I'd like us to add a small six-axis robot arm with its own two-finger gripper to the catalogue. The buyers are university labs, technical colleges and small workshops. They want it on a bench, tending a machine or filling trays, with people beside it and no fence. Plan on 2,000 a year. It's a premium product: they'll pay for precision and long life, but not for show.

It must carry 3 kg at the tool face, gripper included, and reach 500 mm from its base axis with the fingers pointing down at the table. It should return to a spot within 0.2 mm. Every joint should do at least 150°/s and turn 300° each way, except where the arm would hit itself. The last one must turn without end, for driving screws. Keep it under 13 kg with gripper and cable, so one person can move it. The arm has to be IP64 and pass ISO 10218-1. If the power fails it must stop, hold its load and keep its grip, yet someone who is trapped must be able to force the arm away by hand. The gripper should take flat or round things up to 75 mm wide, with up to 235 N at the middle of the fingertips.

It bolts to our bench plates: four M6 and two 5 mm dowels, all on a 110 mm circle. The tool face is ISO 9409-1-50-4-M6, with an eight-pin M8 socket beside it for other tools (12 or 24 V, 0.6 A). Our existing control box gives 48 V at about 100 W, a separate 24 V line for the gripper (0.8 A, 3 A for a moment) and RS-485. We have our own machining and assembly, and the usual outside suppliers for castings, plastics, rubber, sheet metal, gears, heat treatment, finishing and electronics.

The designer's answer:

**What the stretched arm asks of each joint**

Links of 243.65 and 213.25 mm with a compact wrist cover the reach. In the worst pose the tool face lies 575 mm from the shoulder axis, so 3 kg there takes 3 × 9.81 × 0.575 = 17 N m. With the arm's own weight I estimate 36.6 N m at the shoulder, 17.9 at the elbow and 4.7 at the wrists. A part held in the fingers sits further out and adds about 3 N m to each.

**Motors in the joints, in three sizes**

Motors in the foot, with belts to the wrist, would lighten the forearm. But the three wrist motors weigh only 65 g each, so that saves about 1 N m at the shoulder, and the belts would have to cross joints that turn 300° each way. Each joint gets its own drive.

One drive size throughout would simplify buying. However, three large gear, bearing and motor sets in the wrists would add 2.3 kg at 457 mm or more, which is 10 N m at the shoulder. So I use large drives for base and shoulder, a medium one for the elbow and small ones for the wrists.

**Gears without play**

A planetary gear with 3 arcminutes of play moves the tool by 0.4 mm at 500 mm, twice what the brief allows. Strain wave gears of 100:1 have practically none. At 75% efficiency the motors give 0.6 × 75 = 45, 22 and 9 N m. The gears' mean limits are 34, 27 and 7.7 N m, so the joints are rated at 34, 22 and 7.7, with peaks of 56, 28 and 12. A crossed roller bearing carries each output. One encoder reads the motor and another the output.

The base, shoulder and elbow turn at 180°/s, which is 3,000 rpm at the motor. The wrists turn at 360°/s.

**Stopping without power, and giving way**

A spring-applied friction brake in each joint would draw several watts all the time, from a supply of only 100 W. Instead, a spring drops a 4 mm pin between the arms of a steel star on the motor shaft. The solenoid holds the pin clear on 0.16² × 25 = 0.64 W.

The star is clamped between two dry linings, so the joint can slip. In the large joints a 78 N disc spring acts at 13.3 mm: 2 × 0.35 × 78 × 0.0133 × 100 = 73 N m, or 93 at a friction of 0.45. That holds the load, but with the gear's own friction the joint may slip only at 93 / 0.75 = 124, which is over the gear's momentary limit of 95.

The pin stops the star itself at once, and I size pin and bush for a blow of 1.5 kN. The star's arms are wedges, wide at the root. It has four arms in the large and medium joints and two in the faster wrists, where the pin needs a longer gap to drop into. A joint can therefore sink by up to 0.9°, or 1.8° in the wrists.

**Cast housings and seams that twist shut**

Housings, elbow bend and foot are A356 gravity die castings. At 2,000 arms a year the dies pay against milling hollow shapes from the block, and sand cores form the rooms that a steel core couldn't leave. Seats are machined afterwards. The tubes between them are turned from 6061. The six caps are moulded in ABS.

Each drive is a cartridge that enters its housing from the output end. The joints couple by hexagon bolts in keyholes: push, twist, tighten. Ten M4 at 3 N m clamp with about 37 kN, and at a friction of 0.15 on a 35.5 mm radius they hold 200 N m, 1.6 times the highest slip torque. A PTFE ring and a rubber band cover each turning seam. The caps sit on foam squeezed by a third.

**Fingers that stay parallel, then wrap**

Two sliding jaws with 37.5 mm of travel and 25 mm carriages need a rail of 125 mm, twice the width of the tool flange, and they can only pinch. I choose linkages. Inner link and crank side form a parallelogram 39 mm long, so the pads stay parallel. When an object presses on the inner link, the outer link turns away from its stop, by up to 20°, and the fingertip curls.

One central worm drives a toothed sector on each side, so the separating forces cancel. A grip of 235 N needs at most 235 × 0.039 = 9.2 N m for each finger, or 490 N at the sector's 18.8 mm pitch radius. For both, through 47:1 at an assumed 28%, the gearmotor gives 18.3 / (47 × 0.28) = 1.4 N m; its peak is 1.6. The worm's lead angle is 4.8°, so it locks itself and keeps the grip without power. A ball thrust bearing takes its 980 N.

Cranks and links are milled from 7075. The slim fingertip carriers are quenched and tempered steel.

**Wires past six turning joints**

Four wires, 48 V and RS-485, run from board to board through hollow shafts, with a loose coil at the joints that turn a full turn. An eight-way slip ring crosses the last axis: four ways for the tool board and socket, four for the gripper.

The gripper's own cable runs outside as far as wrist 2, with slack at each joint, and can be unplugged under that joint's cap. From there it goes inside as far as the tool flange, because no outside cable can follow an endless wrist. A short loop, which turns with the tool, leads on to the gripper.

Each drive board has two processors. If they disagree, the second removes the 12 V that feeds both the motor bridge's gate drivers and the brake solenoid.

**Building and opening it**

Each drive is built as a cartridge and slid into its housing, and its loom is threaded on the bench. The arm then goes together from the foot outward, with each loom laid in while its seam is open. Caps, foot cover and bands close it. The gripper is a separate unit on two dowels and four M4. Three screws open a joint's cap.

**Check against the brief**

The model doesn't yet have the larger gears, the motors' temperature sensors, the battery-fed button and the worm's key socket that are asked for below. All of them must be in before it is released.

- **3 kg:** missed as a lasting hold at full stretch. The shoulder needs 36.6 N m against 34 rated, and about 39.5 with the part in the fingers. Both are well under the 56 N m peak, so moves are possible. Elbow and wrists have next to nothing to spare. The long pads hold a part 4 mm further out than 28 mm ones would, which adds 2.5 × 9.81 × 0.004 = 0.1 N m. That makes an estimated 21 N m of 22 at the elbow, and 7.8 at the wrists, just over their 7.7, so these must be measured, and the wrists need gears with a higher mean limit too. There is no motor temperature sensor. The large joints need gears that bear 39.5 N m on average and 124 for a moment with a fifth to spare, which adds weight or length, and all motors need such a sensor. The housings round these gears, and the drive boards' inputs for the sensors, have to be worked out.
- **Reach:** met, 547 mm with the fingertips at table level.
- **Return within 0.2 mm:** to be tested.
- **Speed:** the drives are rated for 180 and 360°/s, so it is met with light loads. Lifting the full load on the stretched arm at 150°/s takes 39.5 × 2.62 / 0.75 = 138 W, more than the box gives for good. Until a test shows that it can give this for a moment, the controller slows such lifts. The six drive boards take about 6 × (12 × 0.2 + 5 × 0.15) = 19 W of the 100, which leaves at most 150 × 81 / 138 = 88°/s. Lowering the full load is held to the same speed, so that the brakes can stop it: would that do?
- **Travel:** met by the joints: 360° each way, 160° at the elbow where the arm meets itself, endless at the tool. Wrist 1 can fold the fingers against the upper arm, so the controller bars such poses. The outside cable is the weak spot. It bends tightly and is a wearing part, and its 720 mm loop behind the foot must be tried with base and shoulder both fully wound. The eight wires coiled behind wrist 2 have little room at the ends of travel, so their life is to be tested too.
- **Mass:** an estimated 11.5 kg as modelled. That leaves 13 − 11.5 = 1.5 kg for the larger gears and the other changes, so the arm must be weighed with them, gripper and cable included.
- **IP64:** to be tested. The gripper is open at its cranks and isn't sealed. May it stay so? If not, its crank slots and the casing's joints need seals.
- **Power failure:** holding is met on paper, 73 N m against 39.5. With disc springs of 70 and 37 N the elbow and wrists might slip only at 65 / 0.75 = 87 and 29 / 0.75 = 39 N m, over their gears' momentary limits of 71 and 35. Theirs are therefore softer, 39 and 23 N, and slip at 36 / 0.75 = 48 and 18 / 0.75 = 24 N m at most. That is more than a fifth below those limits, as the 75% is assumed. At the lowest friction they hold 28 and 14 N m, against loads of 21 and 7.8. That leaves little to brake a falling load. Forearm, gripper and part have an estimated 0.8 kg m² about the elbow, which at 180°/s would slip on by 0.5 × 0.8 × 3.14² / (28 − 21) = 0.56 rad, or 32°. So the controller lowers full loads on the stretched arm at 88°/s at most, which leaves a quarter of that, about 8°. How far each joint slips on is to be tested. The worm keeps the grip; whether it creeps under vibration is to be tested. How many full-speed stops the star and the pin's seat survive is to be tested. This is for emergencies, not a service brake.
- **Forcing it by hand:** missed for many people. Lifting the loaded arm against the tightest clutch takes about (124 + 39.5) / 0.5 = 327 N, which is a hard push. A battery-fed button within reach must lift one joint's brake pin while it is held, with the motor's windings shorted whenever the arm sinks, so that it can't drop on whoever is caught. That leaves 39.5 / 0.5 = 79 N and the gear's friction. Where battery and buttons sit, and how they feed a coil past its drive board's own switch, has to be worked out. The weight jams the pin until the push takes it off; whether the coil then frees the pin, and how fast the arm sinks, is to be tested. A finger in the gripper stays caught, as the worm locks, so the controller closes the fingers gently until their gap fits the part. The worm's tip also needs a key socket, reached through the palm with an angled key that passes behind the finger. The links on both sides leave such a key little swing, so socket and key have to be worked out together.
- **ISO 10218-1:** to be tested. Contact force is judged from motor current, without torque sensors.
- **Gripper:** 85 mm opening, met for flat things and round ones. A 75 mm round part that lies against the palm is widest 87.5 + 3 + 37.5 = 128 mm from the tool face. Pads 28 mm long would end at 124 and miss that point, so they are 36 mm long and end at 132. Even if all 235 N act at the widest point, 26 mm beyond the finger's first screw hole, they bend the steel there to 235 × 26 / (4 × 4.2² / 6) = 520 MPa, and just above its eye to 235 × 33.4 / (4.3 × 4.4² / 6) = 566, against about 900 at its yield. Neither sum counts the notches, so the steel's fatigue has to be worked out. The pads stand out past the steel, which ends 6.4 mm short of that point. At its end they bend to 235 × 6.4 / (8 × 3.5² / 6) = 92 MPa, against about 240 at the yield of 6061-T6, and they pull the outer M2 screw with 235 × 6.4 / 6.5 = 231 N, which it bears. The outer link's stop pin then takes about 1.2 kN, which presses on its bore in the crank with 1,200 / (3 × 4) = 100 MPa. 235 N is within the motor's peak, but it draws 2.6 A for a moment through plugs and a slip ring rated at 2 A, whose makers must allow that, or larger ones are needed. It also loads the phosphor bronze flanks to an estimated 400 to 530 MPa, so their wear is to be tested. Aluminium bronze would bear more.
- **Interfaces:** bench pattern met, with four 6.6 mm holes for M6 and two 5 mm dowel holes on 110 mm. Tool pattern met, with four M6 and a 6 mm dowel hole on 50 mm, round a 31.5 mm recess. The arm draws 2.1 A × 48 V = 101 W for good, but up to 6 A at its peaks; whether the box gives that is to be tested. The tool socket's supply is to be tested.
- **Long life:** not shown. The hours that gears and bearings last have to be worked out from a typical day's work, which the brief doesn't give.
- **Cost:** not costed.

design.py (build123d, millimetres) builds the pieces and their assembly, and ends with product, the parts list, where each made piece names the folder of its shop programs. Its other words: bodies: what moves as one, the first standing still; joins: how the copies of a body hold; joints: a tree, each at 0 in the pose drawn; stops: copies that meet at the end of a range; loops: pins that close a linkage; couples: gears, screws, belts and cables; followers: pushed along until they touch; springs: their two ends; order: each copy with the way it comes from, and how far; show: about six seconds of the product at work; stands: false if it is held, hung or bolted down; mounted: what a wall, door or bench holds; yearly: how many are made in a year; spec: the ratings, loads, sizes and flows of such a product; drives: what moves each axis; tools: tool points with their payload; harnesses: wires and cables with their ends, holds and runs, cut to length; tolerances: datums, sizes and fits that matter, by piece. Part 1 of 4:

FILE: design.py
"""Six-axis collaborative table-top arm, 3 kg and 500 mm, with an adaptive two-finger gripper."""

from collections import defaultdict, namedtuple
from dataclasses import dataclass
from math import acos, asin, atan2, cos, degrees, dist, hypot, pi, radians, sin, sqrt, tan

from build123d import *


# ---------------------------------------------------------------- axes
SHOULDER_HEIGHT, UPPER_ARM, FOREARM = 151.9, 243.65, 213.25
WRIST_OFFSET, WRIST_RISE, TOOL_REACH = 112.35, 85.35, 81.9
RATIO, TRAVEL = 100, 360
ELBOW_TRAVEL = 160  # the controller allows a whole turn each way, but the arm meets itself

# ---------------------------------------------------------------- fits and threads
PRESS, BEARING_PRESS, BUSH_PRESS, PLASTIC_PRESS = 0.02, 0.008, 0.03, 0.1  # interference on the diameter
CENTRING, SLIP, EASY, BOND, CLOSE_BOND = 0.01, 0.04, 0.1, 0.06, 0.025  # play on the diameter
HUB_SPREAD = 0.007  # a brake hub's bearing seat opens by this when the hub is pressed on
LEAD_IN = 0.3
PITCH = {2: 0.4, 2.5: 0.45, 3: 0.5, 4: 0.7, 5: 0.8, 6: 1.0, 8: 1.25}
CLEAR = {2: 2.4, 2.5: 2.9, 3: 3.4, 4: 4.5, 6: 6.6}
CAP_HEAD = {2: 3.8, 2.5: 4.5, 3: 5.5, 4: 7, 6: 10}  # ISO 4762
HEX_KEY = {2: 1.5, 2.5: 2, 3: 2.5, 4: 3, 6: 5}
HEX_HEAD = {2.5: (5, 1.7), 3: (5.5, 2), 4: (7, 2.8)}  # ISO 4017: across flats, height
SUNK_HEAD = 2.24  # ISO 10642, in diameters
FINE = 0.5  # pitch of the solenoid's nose, the tool socket and the gripper's gland

# ---------------------------------------------------------------- what all joints share
WALL, BRANCH_UNDER, CORE_ROUND = 3.5, 0.2, 2
RIM_SLANT, RIM_LAND = 13, 2.5
CAP_WALL, CAP_DOME, CAP_ROUND, CAP_DRAFT = 2, 2.5, 5, 1.5
CAP_PROUD, CAP_BEAD, CAP_BEAD_HEIGHT = 0.7, 1.1, 5
GASKET, GASKET_GAP, GASKET_WIDTH = 2, 1.35, 3.2  # foam, squeezed by a third
POST_ANGLES, POST_INSET, POST_STUD, POST_THREAD = (45, -45, 180), 6, 6, 7
SEAM_LIP, BAND_GROOVE, BAND_WALL, SLIDE_WIDTH, SLIDE_THICK = 1.2, 1.2, 1.6, 1.5, 1.5
BAND_STRETCH, BAND_SQUEEZE = 0.02, 0.1  # shares of a band's bore and width
SPIGOT, SEAT_RING, LUG_HEIGHT = 1.5, 9, 10
PLATE_RIM, CASE_FLANGE, GEAR_PILOT, HUB_PILOT, CUP_RELIEF = 2, 3.5, 0.8, 2, 1
BEARING_BOSS, ROTOR_GAP, HEAD_GAP = 1.5, 0.8, 0.5  # both bearings lie inside the winding heads
SPRING_GAP, CASE_LIP, COLLAR_GAP, HUB_COLLAR, STAR_THICK, WASHER = 0.4, 0.9, 0.5, 1.3, 1.5, 0.5
LINING, PRESSURE_RING, HUB_FLAT, CLUTCH_FACE = 0.5, 0.5, 0.6, 2.5
DISC_RESERVE, SHIM = 0.15, 0.3  # the shim is chosen from 0.1 to 0.5 so that the disc stays 0.1 to 0.2 short of flat
CLIP_PLAY, CLIP_LAND, CLUTCH_PLAY = 0.1, 0.8, 0.2
BRAKE_DOWEL, DOWEL_ANGLES = (2, 8), (65, 180, 230)
TUBE_SEAL, GUARD_WALL, GUARD_RIM, GROMMET_BORE = 3, 1, 0.5, 1.9
WAVE_STRIP = 0.3
STAR_WEDGE, STAR_TIP, STAR_FILLET, STAR_OVER = 45, 0.75, 6, 0.5  # an arm's angle, its radii at tip and root, its reach past the pin's axis
BRAKE_PLATE, BRAKE_STROKE = 5.5, 2
BRAKE_PIN, BRAKE_NOSE, BRAKE_BUSH = (4, 6), 3.5, (5.5, 3.6)  # diameters and lengths
SOLENOID_D, SOLENOID_LENGTH, SOLENOID_NOSE, SOLENOID_ANGLE = 8, 10, (6, 1.5), 205
PLUNGER, PIN_STUD, STUD_RELIEF = 3, (2, 3.5), (1.5, 1)
RING_SEAT, RING_HEIGHT, READ_GAP, READER_ANGLES = 1.5, 3.9, 1.1, (155, 335)
SLIP_RING = (10, 13, 1)  # capsule: diameter, length, flange
LEAD_SLOT, BOARD, BOARD_HOLE, UNDER_BOARD = 6, 1.6, 12, 2.5
BOARD_NOTCHES, NOTCH_DEPTH = ((0, 18), (112, 9), (-112, 9)), 5  # angle and width
TIE_POST, TIE_POST_HEAD, TIE_POST_PEG, TIE_POST_BARB, TIE_POST_INSET = (4, 8), (4.8, 1), 2, (2.6, 1), 2.4


@dataclass(eq=False)
class Size:
    """A joint size. Levels of the drive count from the output face, those of the cap from the branch's axis."""
    name: str
    d: float  # barrel
    length: float  # output face to the branch's axis
    branch: float  # barrel's axis to the branch's face
    blend: float
    rim: float
    crown: float
    board: float  # its underside
    post: tuple  # thread, length
    recess: float  # round a cap screw
    bolts: tuple  # coupling: count, thread, length, circle
    twist: float  # length of a keyhole in degrees
    register: float
    flange: float
    mouth: float  # where the housing begins
    cross: tuple  # crossed roller bearing: level, race, outside, width
    mount: tuple  # through screws: thread, circle
    hub_screws: tuple  # thread, length, circle, count
    gear: tuple  # size, cup, length, width of the teeth
    cup_screws: tuple  # thread, length, circle, count
    ball: tuple  # catalogue number, bore, inner ring, outside, width
    seal: float  # width
    tube: tuple  # outside, bore
    steady: tuple  # the wire tube's bearing: catalogue number, bore, inner ring, outside, width
    motor: tuple  # outside, bore, stack, winding head
    case: float
    star: float  # radius
    arms: tuple  # of the brake star: count, outside of the ring that carries them
    disc: tuple  # the brake's disc spring: thickness, free height, newtons as fitted
    clip: tuple  # DIN 471: shaft, groove, thickness, lug
    waves: tuple  # the bearings' preload spring: count, free height
    press: tuple  # interference in H7 bores: of the motor shaft's ends, of the wire tube
    torque: tuple  # motor, rated and peak at the joint in N m; rated is the lesser of the motor's through the gear at 75% and the gear's mean limit
    limits: tuple  # of the gear in N m: mean, repeated peak, momentary
    grams: dict  # of the bought units, estimated

    def __post_init__(s):
        s.r, s.shaft, s.seat, s.hub = s.d / 2, s.ball[1], s.ball[1] - 1, s.clip[0]
        s.post_r, s.lug = s.r - POST_INSET, s.post[0] + 0.3
        s.keyhole = round(HEX_HEAD[s.bolts[1]][0] / cos(radians(30)) + 0.5, 1)
        s.neck = int(s.bolts[3] - s.keyhole - 0.3)
        s.cup_seat, s.boss, s.clutch = s.cup_screws[2] + 2 * s.cup_screws[0], s.ball[3] + 2 * BEARING_BOSS, s.hub + 2 * CLUTCH_FACE
        s.z_gear = s.cross[0] + s.cross[3]
        s.z_plate = s.z_gear + s.gear[2]
        s.z_cup = s.z_plate - GEAR_PILOT - 0.5
        s.z_case = s.z_plate + PLATE_RIM
        s.z_seat = s.z_case + CASE_FLANGE
        s.z_seal = s.z_plate - GEAR_PILOT
        s.z_front = s.z_seal + s.seal + 1
        s.z_stack = s.z_front + s.ball[4] + 1
        s.z_rear = s.z_stack + s.motor[2] + ROTOR_GAP
        s.z_head = s.z_stack + s.motor[2] + s.motor[3] + HEAD_GAP
        s.z_hub = s.z_rear + s.ball[4]
        s.z_floor = s.z_hub + SPRING_GAP + CASE_LIP
        s.z_collar = s.z_floor + HUB_COLLAR
        s.z_star = s.z_collar + LINING
        s.z_brake = s.z_star + STAR_THICK + LINING
        s.z_wave = s.z_cup - s.gear[3]
        s.z_shim = s.z_brake + PRESSURE_RING
        s.z_disc = s.z_shim + SHIM
        s.z_clip = s.z_disc + s.disc[0] + DISC_RESERVE
        s.z_ring = s.z_clip + s.clip[2] + CLIP_LAND
        s.z_steady = s.z_ring + RING_SEAT - s.steady[4]
        s.z_track = s.z_ring + RING_HEIGHT
        s.z_reader = s.z_track + READ_GAP + BOARD
        s.ear_r = (s.star + 2 + s.case / 2) / 2
        s.mount_length = round(s.z_seat - s.cross[0] + 4.5)


LARGE = Size("Large", d=84, length=68, branch=54, blend=10, rim=33, crown=62, board=35.5, post=(3, 15), recess=9,
             bolts=(10, 4, 10, 71), twist=11, register=60, flange=3, mouth=7, cross=(10.5, 58, 77, 12), mount=(3, 71),
             hub_screws=(4, 12, 46, 8), gear=(20, 51, 18, 6), cup_screws=(4, 10, 28, 10), ball=(6804, 20, 23.8, 32, 7), seal=4,
             tube=(15, 13), steady=(6702, 15, 17.4, 21, 4), motor=(60, 36, 20, 4.5), case=64, star=23.5, arms=(4, 33),
             disc=(0.35, 0.85, 78), clip=(24, 22.9, 1.2, 4.4), waves=(5, 1.05), press=(0.05, 0.04), torque=(0.6, 34, 56), limits=(34, 57, 95),
             grams=dict(outer=170, inner=200, spline=290, cup=32, wave=72, stator=260, rotor=75, disc=0.6))
MEDIUM = Size("Medium", d=72, length=58, branch=48, blend=10, rim=30, crown=58, board=32, post=(3, 15), recess=9,
              bolts=(8, 3, 8, 61), twist=11, register=50, flange=2.5, mouth=5.6, cross=(9, 48, 65, 10), mount=(2.5, 60),
              hub_screws=(3, 10, 37, 8), gear=(17, 43, 15, 5), cup_screws=(3, 8, 24, 12), ball=(6802, 15, 17.9, 24, 5), seal=3,
              tube=(10, 8.5), steady=(6700, 10, 12, 15, 4), motor=(48, 29, 12, 4.5), case=52, star=19, arms=(4, 26),
              disc=(0.25, 0.7, 39), clip=(18, 17, 1.2, 3.9), waves=(4, 0.95), press=(0.045, 0.035), torque=(0.3, 22, 28), limits=(27, 37, 71),
              grams=dict(outer=105, inner=120, spline=165, cup=19, wave=44, stator=125, rotor=32, disc=0.3))
SMALL = Size("Small", d=62, length=47, branch=38.35, blend=6.5, rim=25, crown=48, board=27, post=(2.5, 12), recess=7.5,
             bolts=(8, 3, 8, 51), twist=13, register=41, flange=2.5, mouth=5.6, cross=(9, 40, 55, 8), mount=(2.5, 50),
             hub_screws=(3, 10, 30, 6), gear=(14, 36, 12, 4.5), cup_screws=(2.5, 6, 20, 8), ball=(6801, 12, 14.9, 21, 5), seal=3,
             tube=(8, 7), steady=("MR128", 8, 9.6, 12, 3.5), motor=(38, 24, 7, 3.5), case=43, star=15.5, arms=(2, 22),
             disc=(0.2, 0.6, 23), clip=(15, 14.3, 1, 3.6), waves=(3, 1), press=(0.04, 0.03), torque=(0.12, 7.7, 12), limits=(7.7, 19, 35),
             grams=dict(outer=62, inner=66, spline=102, cup=13, wave=28, stator=52, rotor=13, disc=0.2))

# ---------------------------------------------------------------- foot
FOOT_D, FOOT_HEIGHT, FOOT_SKIRT, FOOT_COLLAR, FOOT_WALL = 128, SHOULDER_HEIGHT - LARGE.length, 4, 7, 8
FOOT_FLANK = 165  # radius of the bell
FOOT_CIRCLE, FOOT_BOLT, FOOT_POCKET, FOOT_PAD, FOOT_DOWEL = 110, 6, 12, 12, 5
FOOT_LIP = (28.4, 9, 18)  # end level, diameter and lean of the cut that blunts a bolt pocket's low edge
FOOT_DECK, FOOT_BOSS = 13, 20
COVER_D, COVER_THICK, COVER_RECESS, COVER_CIRCLE = 100, 2, 2.5, 82
GROOVE_D, GROOVE_WIDTH, GROOVE_DEPTH, FOOT_GASKET = 96, 3.5, 0.7, 1  # the cover's foam gasket runs outside the screws and the earth lug
SLEEVE_ANGLE, SLEEVE_HEIGHT, SLEEVE_D, SLEEVE_COLLAR, SLEEVE_LENGTH, ARM_CABLE = 192, 7.5, 8.5, (11.5, 2, 4), 31, 6
SLEEVE_THREAD = (10, 1, 10)  # diameter, pitch, length
EARTH_ANGLE, EARTH_SLOT, EARTH_DEPTH, EARTH_LUG = SLEEVE_ANGLE - 180, 8, 7, 0.8

# ---------------------------------------------------------------- tubes, bend and wrist 1
UPPER_D, UPPER_COLLAR, UPPER_FLARE, UPPER_BEAD = 66, 11, 10, 4
FORE_D, FORE_FLARE, FORE_BEAD, TUBE_COLLAR, TUBE_BAND = 52, 4, 5, 10, 6
UPPER_BORE, UPPER_THROAT, FORE_BORE = 60, 55, 47
SOCKET, SOCKET_WALL, SPIGOT_WALL = 8, 3.5, 5
TUBE_SCREWS = (8, 2.5, 6)  # count, thread, length
BEND_LEG, BEND_FULLNESS, BEND_SECTIONS = 38, 3.3, 5
BEND_WALLS = (10, 5)
WRIST1_NECK, WRIST1_LIFT = 38, 5  # axis 4 to the forearm tube; how much further out its cap sits

UPPER_X = -LARGE.branch - LARGE.length
FORE_X = SMALL.branch + SMALL.length - WRIST_OFFSET
ELBOW_Z = SHOULDER_HEIGHT + UPPER_ARM
BEND_FACE = FORE_X - UPPER_X - MEDIUM.length
UPPER_LENGTH = UPPER_ARM - LARGE.branch - MEDIUM.branch
FORE_LENGTH = FOREARM - BEND_LEG - WRIST1_NECK

# ---------------------------------------------------------------- tool flange, ISO 9409-1-50-4-M6
TOOL_D, TOOL_CIRCLE, TOOL_BOLT, TOOL_RECESS, TOOL_RECESS_DEPTH, TOOL_DOWEL = 63, 50, 6, 31.5, 6, 6
TOOL_LENGTH = TOOL_REACH - SMALL.length
PORT_BACK, PORT_THREAD, PORT_FLAT, PORT_SEAT, PORT_HEIGHT, PORT_ROUND, PORT_SHANK = 16, 8, 30, 12, 10, 2.5, 7  # M8 socket, IEC 61076-2-104
TOOL_ROOM, TOOL_BOARD, TOOL_BOARD_SCREWS = 26.5, 40, 35
SPACER, SPACER_THREAD = 2.5, 4.6  # under the tool board and the gripper board

# ---------------------------------------------------------------- gripper: x across, y forward from the tool face, z up
HAND_D, COUPLING, HAND_SHOULDER, HAND_EDGE, PALM_HALF = 62, 13, 44, 3, 8
COUPLING_SEAM, SEAM_DEPTH = (4, 4.5), 0.3
PALM_OUTLINE = ((31, 52), (35, 65), (29.5, 80), (21, 87.5))
PALM_ROUND, PALM_BLEND, PALM_EDGE, PALM_PAD = 8, 2, 0.8, (21, 12, 3)
CASING_SCREW, CASING_SEAT, CASING_RECESS, COVER_SCREW, LAMP_Y, LAMP_D = (23.5, 11.9), 40.5, 7.6, (24, 75), 16.5, 3
COUPLING_ROOM, COUPLING_FLOOR, COUPLING_SPIGOT, COUPLING_SEAT, CASING_DOWEL = 38, 3, 3, 6.5, (8, 25)
HAND_CABLE, GLAND_LEVEL, GLAND_THREAD, GLAND_SHANK = 3.6, 7.5, 8, 5
HAND_ROOM, HAND_ROOM_END, HAND_ROOM_ROUND, GEAR_ROOM, PILLAR, TROUGHS = 20.3, 42, 5, 3.7, 2.7, (12, 10)
HAND_BOARD, HAND_BOARD_SCREWS, LAMP_WINDOW = (39, 28), ((8, 0), (-8, 0)), (2.4, 1.8)
INNER_PIVOT, CRANK_PIVOT = (9.2, 69.2), (23.6, 63.4)
LINK, LINK_LEAN, CRANK, CRANK_ANGLE = 39, 13.5, 29.5, 23
PIVOT, EYE, CRANK_HALF, BLADE, LINK_HALF, SIDE_PLAY = 3, 3.8, 3.5, 4, 5, 0.1
STOP_ALONG, STOP_LOBE = 10, 3.5  # the stop pin, along the outer link from the knuckle
CURL_ALONG, CURL_PIN, CURL_HOLE, CURL_EYE = 7, 2.5, 5.1, 4  # the second stop: a pin of the outer link in a wider hole of the crank
BUSH_D, BUSH_LENGTH, STUB = 4.5, 3, 6
AXLE, AXLE_BUSH, AXLE_FLANGE, CRANK_BOSS, CRANK_TAIL = (4, 14), 5.5, (9, 0.75), 11, 10
OUTER_WEB = (14.5, 20)
FORK_ARM, FORK_DEPTH, FORK_SHOULDER, FORK_NECK, FORK_BRIDGE = 2, 25, 27, 30.5, 31.2
FORK_HOLE, FORK_HOLES = 1.5, (14.5, 21.5)
FINGER_ROOT, FINGER_TIP, FINGER_THICK, FINGER_WIDTH, FINGER_BEVEL, FINGER_HOLE = 6, 31.5, 4.2, 6, 2.5, (1.5, 2)
FINGER_FILLETS = (2.1, 2.5)  # radii at the eye and toward the heel
FINGER_RAMP, FINGER_BLEND = EYE + 0.2, (FINGER_WIDTH - BLADE) / 2  # where the blade begins to widen to the finger, and the radius
PAD_BACK, PAD, PAD_FACE, PAD_EDGE = 0.3, (36, 8, 3.5), 0.8, 0.4  # long enough to hold a 75 mm round part against the palm
PAD_SCREW, PAD_SCREWS = (2, 8), (12, 25)  # thread and length; places along the finger
OPENING, CURL, GRIP = 85, 20, 235
WORM_MODULE, WORM_D, WORM_LENGTH, WORM_NECK, WORM_HUB, WORM_COLLAR = 0.8, 9.6, 8, 7.4, (10, 12.4), (9, 1.5)
WHEEL_TEETH, SECTOR_TEETH, SECTOR_WIDTH, SECTOR_RIM, SECTOR_TURN, BACKLASH = 47, 13, 7, 20, 179, 0.15
GREASE_GAP = 0.3  # round a crank's boss and blade
SLOT_PLAY = 0.12  # of gear plate and bearing block along the worm
PLATE_THICK, PLATE_HALF, PLATE_EASE, PLATE_SPAN, PLATE_CROWN, BLOCK_SPAN, BLOCK_Y = 4, 6.3, 1.1, 48, (15, 8, 12), 18, 79.3
JOURNAL, WORM_BUSH, THRUST_BEARING, THRUST_WASHER = 6, 8, (12, 4.5), (11, 1)
GEARHEAD, FLAT_MOTOR, GEARMOTOR_PILOT, GEARMOTOR_SCREWS = (22, 26), (26, 17), (10, 2), 17
SHAFT_FLAT, SHAFT_GRIP = 2.5, 8  # from the gearmotor's axis; length in the worm
SPRING_COIL, SPRING_WIRE, SPRING_GROOVE, SPRING_LEG, SPRING_NOTCH = 8.5, 0.6, (1.5, 3), -55, 2  # the leg's angle from the inner link

PLATE_Y, HAND_BOARD_Y = HAND_ROOM_END - PLATE_THICK, (COUPLING + HAND_ROOM_END) / 2
LAMP_SPOT = 0, LAMP_Y - HAND_BOARD_Y
WORM_Y, THRUST_Y = HAND_ROOM_END + THRUST_WASHER[1] + SIDE_PLAY, BLOCK_Y - THRUST_BEARING[1]
THREAD_Y = CRANK_PIVOT[1] - WORM_LENGTH / 2, CRANK_PIVOT[1] + WORM_LENGTH / 2
WHEEL_R = WORM_MODULE * WHEEL_TEETH / 2
WORM_LEAD = pi * WORM_MODULE
WORM_HELIX = degrees(atan2(WORM_MODULE, WORM_D))
PAD_REACH = PAD_BACK + PAD[2] + PAD_FACE
FORK_HALF = PALM_HALF + 2 * SIDE_PLAY + FORK_ARM
SHUT, OPEN = (degrees(asin((gap / 2 + PAD_REACH - INNER_PIVOT[0]) / LINK)) - LINK_LEAN for gap in (0, OPENING))

# ---------------------------------------------------------------- ties and glands of the gripper's cable
TIE_WIDTH, TIE_THICK, TIE_HEAD = 2.5, 1, 4  # the head holds the cable off the housing
Tie = namedtuple("Tie", "r level lean angle skew")  # housing's radius; the strap's lowest level and its lean; where the cable lies, and how far off the joint's axis it points
SHOULDER_TIE, ELBOW_TIE, WRIST_TIE = Tie(LARGE.r, 16, 10, -60, 70), Tie(MEDIUM.r, 12, 12, 55, -50), Tie(SMALL.r, -1.5, 0, 40, 70)
GLAND_SEAT = (11, 0.6)  # spot face: diameter, depth
FLANGE_GLAND, WRIST_GLAND = (-15, 12), (90, 17)  # angle and level on the tool flange, and on the barrel of wrist 2
CLIP_PAD, CLIP_LIFT, CLIP_PLACE = (12, 16), 4, (150, 112)  # under the forearm: its pad, the cable's height over the tube, angle and level


# ================================================================ helpers
UP = (Align.CENTER, Align.CENTER, Align.MIN)
DOWN = (Align.CENTER, Align.CENTER, Align.MAX)
CUT = Mode.SUBTRACT
Bore = namedtuple("Bore", "at into d depth tap sink ream pitch", defaults=(0, 0, False, 0))  # tap: length of thread


def polar(r, angle, centre=(0, 0)):
    return centre[0] + r * cos(radians(angle)), centre[1] + r * sin(radians(angle))


def around(count, start=0):
    return [start + 360 * k / count for k in range(count)]


def bearing_of(a, b):
    return degrees(atan2(b[1] - a[1], b[0] - a[0]))


def frame(origin, z, x):
    return Plane(origin, x_dir=x, z_dir=z).location


def tapped(at, into, m, length):
    """A blind thread, drilled three pitches deeper."""
    return Bore(at, into, m, length + 3 * PITCH[m], tap=length)


def drill(bores):
    """Cuts holes, threads and countersinks into the part that is being built."""
    for b in bores:
        core = (b.d - (b.pitch or PITCH[b.d]) if b.tap else b.d) / 2
        mouth = [(b.sink / 2 + 0.18, -0.18), (b.d / 2, (b.sink - b.d) / 2)] if b.sink else [(b.d / 2, 0)]
        thread = [(b.d / 2, b.tap), (core, b.tap), (core, b.depth)] if 0 < b.tap < b.depth else [(b.d / 2, b.depth)]
        with BuildSketch(Plane(Plane(b.at, z_dir=b.into).location * Plane.XZ.location)) as section:
            Polygon((0, mouth[0][1]), *mouth, *thread, (0, b.depth), align=None)
        revolve(section.sketch, Axis(b.at, b.into), mode=CUT)


def turned(outside, inside=None, mode=Mode.ADD, on=Plane.XY, rounded=None):
    """Revolves the section between two lines of (radius, level), both rising, about the plane's normal; rounded: a cast corner."""
    inside = inside or [(0, outside[0][1]), (0, outside[-1][1])]
    with BuildSketch(Plane(on.location * Plane.XZ.location)) as section:
        Polygon(*outside, *inside[::-1], align=None)
        if rounded:
            fillet(section.vertices().sort_by_distance((*rounded, 0))[0], CORE_ROUND)
    revolve(section.sketch, Axis(on.origin, on.z_dir), mode=mode)


def stepped(start, *steps, lead=(0, 0)):
    """A line of (radius, level) through steps of (diameter, level of its end); lead: end chamfers, negative in a bore."""
    line = []
    for d, end in steps:
        line += [(d / 2, start), (d / 2, end)]
        start = end
    (r0, z0), (r1, z1) = line[0], line[-1]
    first = [(r0 - lead[0], z0), (r0, z0 + abs(lead[0]))] if lead[0] else line[:1]
    last = [(r1, z1 - abs(lead[1])), (r1 - lead[1], z1)] if lead[1] else line[-1:]
    return first + line[1:-1] + last


def sleeve(outside, bore, z0, z1, mode=Mode.ADD, on=Plane.XY):
    turned(stepped(z0, (outside, z1)), stepped(z0, (bore, z1)), mode, on)


def bar(a, b, width, mode=Mode.ADD):
    """A round-ended bar from a to b in the sketch that is being drawn."""
    with Locations(((a[0] + b[0]) / 2, (a[1] + b[1]) / 2)):
        SlotCenterToCenter(dist(a, b), width, rotation=bearing_of(a, b), mode=mode)


def make_ring(outside, bore, z0, z1):
    with BuildPart() as ring:
        sleeve(outside, bore, z0, z1)
    return ring.part


SHAFT_ENDS, BORE_ENDS = (LEAD_IN, LEAD_IN), (-LEAD_IN, -LEAD_IN)


# ================================================================ standard parts
def make_screw(standard, m, length):
    """ISO 4762 cap, ISO 7380 button, ISO 10642 countersunk or ISO 4017 hexagon screw."""
    tip = [(0.38 * m, -length), (m / 2, 0.12 * m - length)]
    with BuildPart() as screw:
        if standard == "ISO4017":
            turned(tip + [(m / 2, 0)])
            with BuildSketch():
                RegularPolygon(HEX_HEAD[m][0] / 2, 6, major_radius=False, rotation=30)
            extrude(amount=HEX_HEAD[m][1])
        else:
            head = {"ISO4762": [(m / 2, 0)] + stepped(0, (CAP_HEAD[m], m), lead=(0, 0.08 * m)),
                    "ISO7380": [(m / 2, 0), (0.95 * m, 0), (0.95 * m, 0.08 * m), (0.8 * m, 0.33 * m), (0.52 * m, 0.55 * m)],
                    "ISO10642": [(m / 2, (1 - SUNK_HEAD) * m / 2), (SUNK_HEAD * m / 2, 0)]}[standard]
            turned(tip + head)
            with BuildSketch(Plane.XY.offset(head[-1][1])):
                RegularPolygon(HEX_KEY[m] * (0.5 if standard == "ISO4762" else 0.4), 6, major_radius=False)
            extrude(amount=-0.4 * m, mode=CUT)
    return screw.part


def make_washer_bolt(m, length):
    """Hexagon bolt with a captive small washer, about the washer's underside."""
    with BuildPart() as bolt:
        with Locations((0, 0, WASHER)):
            add(make_screw("ISO4017", m, length))
        Cylinder(m, WASHER, align=UP)
    return bolt.part


def make_circlip(s):
    """DIN 471, as it sits in its groove."""
    _, groove, thick, lug = s.clip
    with BuildPart() as clip:
        with BuildSketch():
            Rectangle(groove, 2 * lug + 1, align=(Align.MIN, Align.CENTER))
            Circle(groove / 2 + lug, mode=Mode.INTERSECT)
            with Locations((-0.15 * lug, 0)):
                Circle(groove / 2 + 0.48 * lug)
            Circle(groove / 2, mode=CUT)
            Rectangle(groove, 1, align=(Align.MIN, Align.CENTER), mode=CUT)
            with Locations([((groove + lug) / 2 - 0.3, y * (lug + 1) / 2) for y in (1, -1)]):
                Circle(0.85, mode=CUT)
        extrude(amount=thick)
    return clip.part


def make_pin(d, length):
    with BuildPart() as pin:
        turned(stepped(0, (d, length), lead=(d / 10, d / 10)))
    return pin.part


def make_spring_pin():
    """Drawn solid and squeezed."""
    return make_pin(BRAKE_DOWEL[0] + 2 * PRESS, BRAKE_DOWEL[1])


def make_inner_race(bore, race, outside, width):
    with BuildPart() as ring:
        sleeve(race, bore, 0, width)
        with Locations((0, 0, width / 2)):
            Torus(race / 2, (outside - bore) / 24 + 0.03, mode=CUT)
    return ring.part


def make_outer_race(bore, race, outside, width):
    with BuildPart() as ring:
        sleeve(outside, race + 0.1, 0, width)
        with Locations((0, 0, width / 2)):
            Torus(race / 2, (outside - bore) / 24)
    return ring.part


def make_wave_washer(outside, bore, waves, height):
    """At its free height."""
    rise = (height - WAVE_STRIP) / 2
    with BuildPart() as washer:
        with BuildLine():
            rims = [Spline([(*polar(d / 2, a), (SPRING_GAP - WAVE_STRIP) / 2 + rise * cos(radians(waves * a))) for a in around(4 * waves)], periodic=True) for d in (outside, bore)]
        extrude(Face.make_surface_from_curves(*[rim.edge() for rim in rims]), WAVE_STRIP, dir=(0, 0, 1))
    return washer.part


def make_post(m, length):
    """Hexagon spacer with a stud below and a thread above."""
    with BuildPart() as post:
        with BuildSketch():
            RegularPolygon(HEX_HEAD[m][0] / 2, 6, major_radius=False, rotation=30)
        extrude(amount=length)
        Cylinder(m / 2, POST_STUD, align=DOWN)
        with Locations((0, 0, length)):
            Cylinder(m / 2, POST_THREAD, align=DOWN, mode=CUT)
    return post.part


# ================================================================ hole patterns of a joint
def bolt_angles(s):
    return around(s.bolts[0], 180 / s.bolts[0])


def mount_spots(s):
    """The through screws stand under the keyholes' wide ends, where a straight driver reaches them."""
    return [polar(s.mount[1] / 2, a + s.twist) for a in bolt_angles(s)]


def tie_spots(s):
    return [polar(s.mount[1] / 2, a) for a in around(2, s.twist + 360 / s.bolts[0])]


def hub_spots(s):
    return [polar(s.hub_screws[2] / 2, a) for a in around(s.hub_screws[3], 180 / s.hub_screws[3])]


def cup_spots(s):
    return [polar(s.cup_screws[2] / 2, a) for a in around(s.cup_screws[3])]


def ear_spots(s):
    return [polar(s.ear_r, a) for a in READER_ANGLES]


def dowel_spots(s):
    return [polar(s.ear_r, a) for a in DOWEL_ANGLES]


def post_spots(s):
    return [polar(s.post_r, a) for a in POST_ANGLES]


def on_plane(plane, point):
    return tuple(plane.from_local_coords(point))


def coupling_holes(s, face):
    """Threads for the keyhole bolts in a face whose normal points out of the metal."""
    _, m, length, circle = s.bolts
    return [tapped(on_plane(face, polar(circle / 2, a)), tuple(-face.z_dir), m, length - WASHER - s.flange + 1.5 * PITCH[m]) for a in bolt_angles(s)]


def radial_spots(shoulder, r):
    """Place and inward direction of each screw round a tube's end."""
    level = SEAM_LIP + TUBE_BAND / 2
    centre = shoulder.from_local_coords((0, 0, level))
    spots = [shoulder.from_local_coords((*polar(r, a), level)) for a in around(TUBE_SCREWS[0], 180 / TUBE_SCREWS[0])]
    return [(tuple(p), tuple((centre - p).normalized())) for p in spots]


def spigot_holes(s, shoulder):
    return [Bore(at, into, TUBE_SCREWS[1], SPIGOT_WALL + 2.5, tap=SPIGOT_WALL + 1.5) for at, into in radial_spots(shoulder, s.r - SOCKET_WALL)]


def spigot_line(s):
    return stepped(0, (s.d - 2 * SOCKET_WALL - BOND, SOCKET), lead=(0, LEAD_IN))


def keyholes(s):
    _, m, _, circle = s.bolts
    with BuildSketch() as holes:
        for a in bolt_angles(s):
            bar(polar(circle / 2, a), polar(circle / 2, a + s.twist), CLEAR[m])
        with Locations([polar(circle / 2, a + s.twist) for a in bolt_angles(s)]):
            Circle(s.keyhole / 2)
    return holes.sketch


# ================================================================ housings: barrel along z, branch along x
def rim_plane(s, lift=0):
    return Plane(Pos(0, 0, s.rim + lift) * Rot(0, -RIM_SLANT, 0))


def branch_plane(x):
    return Plane((x, 0, 0), x_dir=(0, 0, 1), z_dir=(1, 0, 0))


def drive_plane(s):
    return Plane.XY.offset(-s.length)


WRIST1_DRIVE = Plane((SMALL.length, 0, 0), x_dir=(0, 0, 1), z_dir=(-1, 0, 0))
WRIST1_SHOULDER = Plane((0, 0, -WRIST1_NECK), x_dir=(1, 0, 0), z_dir=(0, 0, -1))


def tee(s, low, reach):
    """Barrel and branch, blended, before the rim is cut."""
    with BuildPart() as body:
        with Locations((0, 0, low)):
            Cylinder(s.r, s.crown + 5 - low, align=UP, rotation=(0, 0, 180))
        with BuildSketch(branch_plane(0)):
            Circle(s.r - BRANCH_UNDER)
        extrude(amount=reach)
        fillet([e for e in body.edges() if e.geom_type not in (GeomType.LINE, GeomType.CIRCLE)], s.blend)
    return body.part


def lugs(s, lift):
    """Takes the three lugs for the board out of the core that is being built."""
    for angle, top in zip(POST_ANGLES, (s.board, s.board, s.board - s.post[1])):
        with BuildSketch(Plane.XY.offset(top + lift + 1)) as lug:
            bar(polar(s.post_r, angle), polar(s.r + 2, angle), 2 * s.lug)
        extrude(lug.sketch, -LUG_HEIGHT - 1, mode=CUT)


def throat(s):
    """The cast opening of a branch."""
    return s.d - 2 * (SOCKET_WALL + SPIGOT_WALL) if s is MEDIUM else s.register - 3


def housing_core(s, reach):
    """The cast room of a housing whose drive lies in the barrel."""
    ring = s.z_seat + SEAT_RING
    with BuildPart() as core:
        sleeve(throat(s), 0, 0, reach, on=branch_plane(0))
        sleeve(s.d - 0.5, 0, 0, ring, CUT, drive_plane(s))
        turned(stepped(0, (s.cross[2] - 3, s.z_seat - 1.5), (s.case + 1.2, ring), (s.d - 2 * WALL, s.length + s.crown)),
               on=drive_plane(s), rounded=(s.r - WALL, ring))
        lugs(s, 0)
    return core.part


def wrist1_core():
    """The cast room of wrist 1, whose drive lies in the branch."""
    s, ring = SMALL, SMALL.z_seat + SEAT_RING
    throat = s.r - SOCKET_WALL - SPIGOT_WALL
    with BuildPart() as core:
        turned([(throat, -WRIST1_NECK - 2 * SOCKET), (throat, 2 - WRIST1_NECK), (s.r - WALL, 6 - WRIST1_NECK), (s.r - WALL, s.crown)])
        sleeve(2 * (s.board + WRIST1_LIFT - UNDER_BOARD), 0, 0, ring, CUT, WRIST1_DRIVE)
        lugs(s, WRIST1_LIFT)
        turned(stepped(0, (s.cross[2] - 3, s.z_seat - 1.5), (s.case + 1.2, s.z_brake + BRAKE_PLATE)), on=WRIST1_DRIVE)
    return core.part


def mount_holes(s, drive):
    return [tapped(on_plane(drive, (*p, s.z_seat)), tuple(drive.z_dir), s.mount[0], 5.5) for p in mount_spots(s)]


def post_holes(s, lift=0):
    levels = (s.board, s.board, s.board - s.post[1])
    return [tapped((*p, z + lift), (0, 0, -1), s.post[0], length) for p, z, length in zip(post_spots(s), levels, (5.5, 5.5, 6.8))]


def housing_seats(s, drive, lift=0):
    """Machined seats of drive, slide ring and board."""
    turned(stepped(s.mouth, (s.cross[2], s.z_seat), lead=(-0.5, 0)), mode=CUT, on=drive)
    sleeve(s.d + 2, s.d - 2 * SLIDE_THICK, s.mouth, s.mouth + SLIDE_WIDTH, CUT, drive)
    sleeve(s.d - 2 * RIM_LAND, 0, s.board + lift, s.crown, CUT)
    with Locations(post_holes(s, lift)[2].at):
        Cylinder(POST_INSET - RIM_LAND, s.post[1], align=UP, mode=CUT)
    drill(mount_holes(s, drive) + post_holes(s, lift))


def coupling_face(s, face):
    """Register and threads that take an output flange."""
    turned(stepped(-SPIGOT - 0.5, (s.register, 0), lead=(0, -LEAD_IN)), mode=CUT, on=face)
    drill(coupling_holes(s, face))


def make_housing(s):
    face = branch_plane(s.branch)
    with BuildPart() as housing:
        add(tee(s, s.mouth - s.length, s.branch))
        split(bisect_by=rim_plane(s), keep=Keep.BOTTOM)
        if s is MEDIUM:
            turned(spigot_line(s), on=face)
        add(housing_core(s, s.branch + 2 * SOCKET), mode=CUT)
        housing_seats(s, drive_plane(s))
        if s is MEDIUM:
            drill(spigot_holes(s, face))
        else:
            coupling_face(s, face)
    return housing.part


def gland_plane(r, angle, level):
    """The spot face of a cable gland on a round skin."""
    return Plane(Rot(0, 0, angle) * frame((r - GLAND_SEAT[1], 0, level), (1, 0, 0), (0, 0, 1)))


def gland_holes(face, wall):
    """Spot face and thread; behind the thread the tap's drill goes on through the wall."""
    inward = tuple(-face.z_dir)
    return [Bore(on_plane(face, (0, 0, 3)), inward, GLAND_SEAT[0], 3), Bore(tuple(face.origin), inward, GLAND_THREAD, wall + 1, tap=GLAND_SHANK + 1, pitch=FINE)]


WRIST_INLET = gland_plane(SMALL.r, *WRIST_GLAND)


def wrist_inlet_holes():
    return gland_holes(WRIST_INLET, GLAND_SHANK + 1)


def make_wrist2_housing():
    """The small housing, drilled for the gland by which the gripper's cable enters the wrist."""
    with BuildPart() as housing:
        add(make_housing(SMALL))
        drill(wrist_inlet_holes())
    return housing.part


def make_wrist1_housing():
    s = SMALL
    with BuildPart() as housing:
        add(tee(s, -WRIST1_NECK, s.length - s.mouth))
        split(bisect_by=rim_plane(s, WRIST1_LIFT), keep=Keep.BOTTOM)
        turned(spigot_line(s), on=WRIST1_SHOULDER)
        add(wrist1_core(), mode=CUT)
        housing_seats(s, WRIST1_DRIVE, WRIST1_LIFT)
        drill(spigot_holes(s, WRIST1_SHOULDER))
    return housing.part


# ================================================================ cap, gasket and seam
def cap_dome(s, inset):
    """The cap's drafted, domed body, set in by the inset, or out where that is negative; it runs on below the rim."""
    low, r, top = s.rim - 14, s.r + CAP_PROUD - inset, s.crown - inset
    edge = (r - (top - CAP_DOME - low) * tan(radians(CAP_DRAFT)), top - CAP_DOME)
    with BuildPart() as dome:
        with BuildSketch(Plane.XZ) as section:
            with BuildLine():
                Polyline((0, top), (0, low), (r, low), edge)
                TangentArc((0, top), edge, tangent=(1, 0))
            make_face()
            fillet(section.vertices().sort_by_distance((*edge, 0))[0], CAP_ROUND - inset)
        revolve(axis=Axis.Z)
    return dome.part


def cap_floor(s):
    """Level at which the cap's screws bear."""
    return s.board + BOARD + s.post[1] + CAP_WALL


def cap_room(s):
    with BuildPart() as room:
        add(cap_dome(s, CAP_WALL))
        with BuildSketch(Plane.XY.offset(cap_floor(s) - CAP_WALL)):
            for a in POST_ANGLES:
                bar(polar(s.post_r, a), polar(s.r + 5, a), s.recess + 3)
        extrude(amount=12, taper=-3, mode=CUT)
    return room.part


def cap_skin(s):
    with BuildPart() as skin:
        add(cap_dome(s, -CAP_BEAD))
        split(bisect_by=rim_plane(s).offset(GASKET_GAP + CAP_BEAD_HEIGHT), keep=Keep.BOTTOM)
        add(cap_dome(s, 0))
        with BuildSketch(Plane.XY.offset(cap_floor(s))):
            for a in POST_ANGLES:
                bar(polar(s.post_r, a), polar(s.r + 5, a), s.recess - 0.5)
        extrude(amount=12, taper=-3, mode=CUT)
        with Locations([(*p, cap_floor(s)) for p in post_spots(s)]):
            Cylinder(CLEAR[s.post[0]] / 2, CAP_WALL, align=DOWN, mode=CUT)
    return skin.part


def make_cap(s):
    with BuildPart() as cap:
        add(cap_skin(s))
        add(cap_room(s), mode=CUT)
        split(bisect_by=rim_plane(s).offset(GASKET_GAP), keep=Keep.TOP)
    return cap.part


def gasket_radii(s):
    """Long and short radius, outside and inside: the rim is a slanted cut through the barrel."""
    inner = s.r - RIM_LAND + 0.3
    return [(r / cos(radians(RIM_SLANT)), r) for r in (inner + GASKET_WIDTH, inner)]


def make_gasket(s):
    outside, inside = gasket_radii(s)
    with BuildPart() as gasket:
        with BuildSketch():
            Ellipse(*outside)
            Ellipse(*inside, mode=CUT)
        extrude(amount=GASKET)
    return gasket.part


def band_bore(s):
    """Bands are drawn as they are cut, smaller than the seats they are stretched onto."""
    return round((s.d - 2 * BAND_GROOVE) * (1 - BAND_STRETCH), 1)


def make_band(s):
    """Rubber band over the bolt heads; its edge presses on the slide ring."""
    return make_ring(band_bore(s) + 2 * BAND_WALL, band_bore(s), SEAM_LIP, SEAM_LIP + round((s.mouth - SEAM_LIP) / (1 - BAND_SQUEEZE) + 0.04, 1))


def make_tube_band(s):
    """Captive in its groove, so it is stretched less."""
    bore = s.d - 3 * BAND_GROOVE
    return make_ring(bore + 2 * BAND_WALL, bore, SEAM_LIP, SEAM_LIP + TUBE_BAND)


def slide_ring_lines(s):
    return [stepped(s.mouth, (d, s.mouth + SLIDE_WIDTH)) for d in (s.d, s.d - 2 * SLIDE_THICK + 0.1)]


def make_slide_ring(s):
    with BuildPart() as ring:
        turned(*slide_ring_lines(s))
    return ring.part


# ================================================================ drive, made pieces: z from the output face
def flange_rim(s):
    """Spigot, lip, keyhole plate and neck, as output flanges and the upper tube have them."""
    return (s.register - SLIP, 0), (s.d, SEAM_LIP), (s.d - 2 * BAND_GROOVE, s.flange), (s.neck, s.mouth)


def output_flange_lines(s):
    top = s.cross[0] + HUB_PILOT
    return (stepped(-SPIGOT, *flange_rim(s), (s.cross[1] - 2, s.cross[0]), (s.tube[0] + 5 - SLIP, top), lead=SHAFT_ENDS),
            stepped(-SPIGOT, (s.tube[1], 0), (s.tube[0], top), lead=(-0.8, -LEAD_IN)))

def hub_seat(s):
    """Level at which the output flange's screws bear."""
    return s.cross[0] + 1.5 * s.hub_screws[0] - s.hub_screws[1]


def output_flange_holes(s):
    m = s.hub_screws[0]
    return [Bore((*p, -SPIGOT), (0, 0, 1), d, SPIGOT + end) for d, end in ((CLEAR[m], s.cross[0] + 0.5), (CAP_HEAD[m] + 1, hub_seat(s))) for p in hub_spots(s)]


def make_output_flange(s):
    with BuildPart() as flange:
        turned(*output_flange_lines(s))
        extrude(keyholes(s), s.flange, mode=CUT)
        drill(output_flange_holes(s))
    return flange.part


def wire_tube_line(s):
    """Ground: a press seat for the output flange, then the track of seal, bearing and encoder ring."""
    seat = s.cross[0] + HUB_PILOT
    return stepped(0, (s.tube[0] + s.press[1], seat), lead=(0.2, 0)) + stepped(seat + 1, (s.tube[0], s.z_track), lead=(0, 0.2))


def make_wire_tube(s):
    """Turns with the output, shields the wires from the motor shaft and carries the output's encoder ring."""
    with BuildPart() as tube:
        turned(wire_tube_line(s), stepped(0, (s.tube[1], s.z_track)))
    return tube.part


def guard_seat(s):
    return s.tube[1] + 2 * GUARD_WALL


def wire_guard_lines(s):
    start, top = s.z_track + 0.3, s.z_reader + GUARD_RIM
    return (stepped(start, (guard_seat(s) + PLASTIC_PRESS, s.z_reader), (guard_seat(s) + 2, top), lead=(LEAD_IN, 0)),
            stepped(start, (s.tube[1] - 0.5, top), lead=(-LEAD_IN, -1)))


def make_wire_guard(s):
    """Stands still in the reader, and keeps the wires off the turning tube's edge."""
    with BuildPart() as guard:
        turned(*wire_guard_lines(s))
    return guard.part


def make_loom_grommet():
    """Grips the loom in wrist 1's wire guard, so that no twist reaches the bend behind it."""
    with BuildPart() as grommet:
        seat = [(r + PLASTIC_PRESS / 2, z) for r, z in wire_guard_lines(SMALL)[1]]
        turned(seat, stepped(seat[0][1], (GROMMET_BORE, seat[-1][1]), lead=(-0.5, -0.5)))
    return grommet.part


def bearing_plate_lines(s):
    start, top = s.z_seal, s.z_front + s.ball[4]
    return (stepped(start, (s.gear[1] + 6 - CENTRING, s.z_plate), (s.cross[2] - 0.2, s.z_case), (s.motor[0] - SLIP, s.z_case + SPIGOT), (s.boss, top), lead=SHAFT_ENDS),
            stepped(start, (s.shaft + 6, s.z_front - 1), (s.shaft + 4.6, s.z_front), (s.ball[3], top), lead=BORE_ENDS))


def bearing_plate_holes(s):
    return [Bore((*p, s.z_plate), (0, 0, 1), CLEAR[s.mount[0]], PLATE_RIM + 0.5) for p in mount_spots(s) + tie_spots(s)]


def make_bearing_plate(s):
    with BuildPart() as plate:
        turned(*bearing_plate_lines(s))
        drill(bearing_plate_holes(s))
    return plate.part


def head_room(s):
    """Outside and bore of the groove round the rear bearing's boss, in which the winding head lies."""
    return s.motor[0] - 1.5, s.boss


def motor_case_lines(s):
    return (stepped(s.z_case, (s.cross[2] - EASY, s.z_seat), (s.case, s.z_brake), lead=SHAFT_ENDS),
            stepped(s.z_case, (s.motor[0], s.z_stack + s.motor[2]), (head_room(s)[0], s.z_rear), (s.ball[3], s.z_hub + SPRING_GAP),
                    (s.ball[3] - 3, s.z_floor), (2 * s.star + 4, s.z_brake), lead=BORE_ENDS))


def motor_case_holes(s):
    m = s.mount[0]
    return ([Bore((*p, s.z_case), (0, 0, 1), CLEAR[m], CASE_FLANGE + 0.5) for p in mount_spots(s)]
            + [tapped((*p, s.z_case), (0, 0, 1), m, CASE_FLANGE + 1.2) for p in tie_spots(s)]
            + [tapped((*p, s.z_brake), (0, 0, -1), 2, 5.2) for p in ear_spots(s)]
            + [Bore((*p, s.z_brake), (0, 0, -1), BRAKE_DOWEL[0], BRAKE_DOWEL[1] / 2 + 0.6, ream=True) for p in dowel_spots(s)])


def lead_slot(s):
    """Both centres of the slot through which the motor's leads leave."""
    return (s.motor[0] / 2 - 1, 0), (s.case / 2 + LEAD_SLOT, 0)


def make_motor_case(s):
    with BuildPart() as case:
        turned(*motor_case_lines(s))
        sleeve(*head_room(s), s.z_rear, s.z_head, CUT)
        with BuildSketch(Plane.XY.offset(s.z_head - 1)):
            bar(*lead_slot(s), LEAD_SLOT)
        extrude(amount=s.z_brake, mode=CUT)
        drill(motor_case_holes(s))
    return case.part


def shaft_seats(s, stock=0):
    """Diameter and ends of what is ground in one holding: the seats of wave generator, seal and front bearing, rear bearing, and brake hub."""
    pressed, bearing = s.seat + s.press[0] + 2 * stock, s.shaft + BEARING_PRESS + 2 * stock
    return (pressed, s.z_wave, s.z_cup), (bearing, s.z_cup, s.z_stack - 1), (bearing, s.z_rear, s.z_hub), (pressed, s.z_hub, s.z_steady - 0.3)


def motor_shaft_lines(s, stock=0):
    wave, front, rear, hub = shaft_seats(s, stock)
    return (stepped(s.z_wave, wave[::2], lead=(LEAD_IN, 0))
            + stepped(s.z_cup, front[::2], (s.ball[2], s.z_stack), (s.shaft + 2 - BOND, s.z_rear), rear[::2], lead=(0.2, 0.2))
            + stepped(s.z_hub, hub[::2], lead=(0, LEAD_IN)),
            stepped(s.z_wave, (s.tube[0] + 1, hub[2])))


def make_motor_shaft(s):
    with BuildPart() as shaft:
        turned(*motor_shaft_lines(s))
    return shaft.part


def clip_groove(s):
    return s.z_clip - CLIP_PLAY, s.z_clip + s.clip[2]


def brake_hub_lines(s):
    top = s.z_ring + RING_SEAT
    return (stepped(s.z_hub, (s.shaft + 2.5, s.z_floor + COLLAR_GAP), (s.clutch, s.z_collar), (s.hub, s.z_ring), (s.hub - 0.5 - BOND, top), lead=(0, LEAD_IN)),
            stepped(s.z_hub, (s.seat, s.z_steady), (s.steady[3] - BEARING_PRESS - HUB_SPREAD, top), lead=BORE_ENDS))


def hub_flats(s):
    """Distance from the axis, and lower level, of the two flats that drive the pressure ring."""
    return s.hub / 2 - HUB_FLAT, s.z_brake - 0.3


def make_brake_hub(s):
    flat, level = hub_flats(s)
    with BuildPart() as hub:
        turned(*brake_hub_lines(s))
        sleeve(s.hub + 1, s.clip[1], *clip_groove(s), CUT)
        with Locations((0, 0, level)), PolarLocations(flat, 2, 90):
            Box(2 * HUB_FLAT, s.hub, s.hub, align=(Align.MIN, Align.CENTER, Align.MIN), mode=CUT)
    return hub.part


def make_pressure_ring(s):
    """Turns with the hub, so that both linings carry torque and the disc spring never slides."""
    with BuildPart() as ring:
        with BuildSketch() as bore:
            Circle((s.hub + CLUTCH_PLAY) / 2)
            Rectangle(s.clutch, 2 * hub_flats(s)[0] + CLUTCH_PLAY, mode=Mode.INTERSECT)
        Cylinder(s.clutch / 2, PRESSURE_RING, align=UP)
        extrude(bore.sketch, PRESSURE_RING, mode=CUT)
    return ring.part


def make_brake_star(s):
    """Held between two dry linings. At a friction of 0.35 to 0.45 it holds 73 to 93 N m (large), 28 to 36 or 14 to 18,
    against loads of 39.5, 21 and 7.8. With the gear's own friction the joint slips at 124, 48 or 24 at most; only the large gear's momentary limit is lower.
    The pin stops the star itself at once: its arms are wedges, light at the tip and wide at the root, and its ring is the spring that takes the blow."""
    count, root, half = s.arms[0], s.arms[1] / 2, STAR_WEDGE / 2
    tip = s.star + STAR_OVER
    x, y = polar(STAR_TIP, 90 - half, (tip - STAR_TIP, 0))
    foot = y + (x - s.hub / 2) * tan(radians(half))
    with BuildSketch() as arm:
        with BuildLine():
            Polyline((x, y), (s.hub / 2, foot), (s.hub / 2, -foot), (x, -y))
            ThreePointArc((x, -y), (tip, 0), (x, y))
        make_face()
    with BuildPart() as star:
        with BuildSketch() as outline:
            Circle(root)
            with PolarLocations(0, count):
                add(arm.sketch)
            fillet([v for v in outline.vertices() if abs(hypot(v.X, v.Y) - root) < 0.01], STAR_FILLET)
            Circle((s.hub + CLUTCH_PLAY) / 2, mode=CUT)
        extrude(amount=STAR_THICK)
    return star.part


def brake_plate_lines(s):
    return stepped(0, (s.case, BRAKE_PLATE), lead=SHAFT_ENDS), stepped(0, (s.hub + 2 * s.clip[3] + 0.6, BRAKE_PLATE))


def brake_plate_holes(s):
    """Seats of the brake pin's bush and of the spring pins that pass its blow to the case, and holes for the reader's screws."""
    down = (0, 0, -1)
    return ([Bore((*polar(s.star, SOLENOID_ANGLE), BRAKE_PLATE), down, BRAKE_BUSH[0], BRAKE_PLATE + 1, ream=True)]
            + [Bore((*p, BRAKE_PLATE), down, BRAKE_DOWEL[0] + 0.05, BRAKE_PLATE + 1, ream=True) for p in dowel_spots(s)]
            + [Bore((*p, BRAKE_PLATE), down, CLEAR[2], BRAKE_PLATE + 0.5) for p in ear_spots(s)])


def solenoid_thread(s):
    m, length = SOLENOID_NOSE
    return Bore((*polar(s.star, SOLENOID_ANGLE), BRAKE_PLATE), (0, 0, -1), m, length + 4 * FINE, tap=length + 1.5 * FINE, pitch=FINE)


def make_brake_plate(s):
    with BuildPart() as plate:
        turned(*brake_plate_lines(s))
        with BuildSketch():
            bar(*lead_slot(s), LEAD_SLOT)
        extrude(amount=BRAKE_PLATE, mode=CUT)
        drill([*brake_plate_holes(s), solenoid_thread(s)])
    return plate.part


def brake_bush_lines(stock=0):
    outside, length = BRAKE_BUSH
    return stepped(0, (outside + BUSH_PRESS + 2 * stock, length), lead=(0.2 + stock, 0.2 + stock)), stepped(0, (BRAKE_PIN[0] - 2 * stock, length))


def make_brake_bush():
    """Hardened and ground; it takes the blow off the pin, so that none reaches the solenoid."""
    with BuildPart() as bush:
        turned(*brake_bush_lines())
    return bush.part


def brake_pin_line(stock=0):
    """Nose, ground shank, and the stud that screws into the plunger."""
    (shank, end), (m, length) = BRAKE_PIN, PIN_STUD
    return (stepped(0, (BRAKE_NOSE, BRAKE_STROKE - 0.5), lead=(LEAD_IN, 0))
            + stepped(BRAKE_STROKE + 2 * stock, (shank - SLIP + 2 * stock, end), (m, end + length), lead=(0, LEAD_IN)))


def make_brake_pin():
    """Case hardened and ground. A blow of 1.5 kN bends it to 450 MPa; its nose is thinner than the bush, so a bruise can't jam it."""
    with BuildPart() as pin:
        turned(brake_pin_line())
        sleeve(BRAKE_PIN[0], STUD_RELIEF[0], BRAKE_PIN[1], BRAKE_PIN[1] + STUD_RELIEF[1], CUT)
    return pin.part


def board_radius(s):
    return s.r - RIM_LAND - 0.3


def tie_post_spots(s):
    """Where the wires to the next joints are tied: beside the centre hole, and beside the branch's notch."""
    return {"tube": (0, -BOARD_HOLE / 2 - TIE_POST_INSET), "branch": (board_radius(s) - NOTCH_DEPTH - TIE_POST_INSET, -5)}


def make_tie_post():
    """Its head keeps the tie from sliding off."""
    (d, height), (barb, length), (head, thick) = TIE_POST, TIE_POST_BARB, TIE_POST_HEAD
    with BuildPart() as post:
        turned([(TIE_POST_PEG / 2 - 0.2, -BOARD - length), (barb / 2, -BOARD), *stepped(-BOARD, (TIE_POST_PEG - EASY, 0), (d, height - thick), (head, height), lead=(0, LEAD_IN))])
        Box(barb - TIE_POST_PEG, TIE_POST[0], 2 * (BOARD + length), mode=CUT)
    return post.part


def make_drive_board(s):
    r = board_radius(s)
    with BuildPart() as board:
        with BuildSketch():
            Circle(r)
            Circle(BOARD_HOLE / 2, mode=CUT)
            for angle, width in BOARD_NOTCHES:
                with Locations(polar(r, angle)):
                    RectangleRounded(2 * NOTCH_DEPTH, width, 2, rotation=angle, mode=CUT)
            with Locations(post_spots(s)):
                Circle(s.post[0] / 2 + 0.1, mode=CUT)
            with Locations(*tie_post_spots(s).values()):
                Circle(TIE_POST_PEG / 2, mode=CUT)
        extrude(amount=BOARD)
    return board.part


# ================================================================ drive, bought units
# Teeth, cups and rollers are their makers' standard ones; the rings' flanges, pilots and hole circles are made to order.
def through_holes(s, z0, z1):
    with Locations([(*p, z0) for p in mount_spots(s) + tie_spots(s)]):
        Cylinder(CLEAR[s.mount[0]] / 2, z1 - z0, align=UP, mode=CUT)


def make_cross_outer(s):
    with BuildPart() as ring:
        turned(stepped(s.cross[0], (s.cross[2] - PRESS, s.z_gear), lead=SHAFT_ENDS),
               stepped(s.cross[0], (s.cross[1] + 0.1, s.z_gear - GEAR_PILOT - 0.2), (s.cross[1] + 5, s.z_gear), lead=(0, -0.2)))
        through_holes(s, s.cross[0], s.z_gear)
    return ring.part


def cross_threads(s):
    return ([Bore((*p, s.cross[0]), (0, 0, 1), s.hub_screws[0], 2 * s.hub_screws[0]) for p in hub_spots(s)]
            + [Bore((*p, s.z_gear), (0, 0, -1), s.cup_screws[0], s.cup_screws[1] - 0.5) for p in cup_spots(s)])


def make_cross_inner(s):
    """It seats only the flexspline's boss; the diaphragm, which warps by 0.12 each way, stands free."""
    with BuildPart() as ring:
        turned(stepped(s.cross[0], (s.cross[1], s.z_gear - CUP_RELIEF), (s.cup_seat, s.z_gear), lead=(0, 0.2)),
               stepped(s.cross[0], (s.tube[0] + 5, s.z_gear), lead=BORE_ENDS))
        drill(cross_threads(s))
    return ring.part


def make_circular_spline(s):
    """Centred in the output bearing by its spigot; its recess centres the motor."""
    with BuildPart() as spline:
        turned(stepped(s.z_gear - GEAR_PILOT, (s.cross[1] + 5 - CENTRING, s.z_gear)) + stepped(s.z_gear, (s.cross[2] - EASY, s.z_plate), lead=SHAFT_ENDS),
               stepped(s.z_gear - GEAR_PILOT, (s.cross[1] + 2, s.z_wave), (s.gear[1] + 0.2, s.z_cup), (s.gear[1] + 6, s.z_plate)))
        through_holes(s, s.z_gear, s.z_plate)
    return spline.part


def cup_boss(s):
    """Level at which the flexspline's screws bear."""
    return s.z_gear + 0.8 * s.cup_screws[0]


def make_flexspline(s):
    bore, boss, inner = s.tube[0] / 2 + 0.5, s.cup_seat / 2, s.gear[1] / 2 - 0.4
    with BuildPart() as cup:
        turned(stepped(s.z_gear - 1, (s.tube[0] + 5 - SLIP, s.z_gear), (s.gear[1], s.z_cup)),
               [(bore, s.z_gear - 1), (bore, cup_boss(s)), (boss, cup_boss(s)), (boss, s.z_gear + 0.4), (inner, s.z_gear + 0.4), (inner, s.z_cup)])
        drill([Bore((*p, s.z_gear), (0, 0, 1), CLEAR[s.cup_screws[0]], s.cup_screws[0]) for p in cup_spots(s)])
    return cup.part
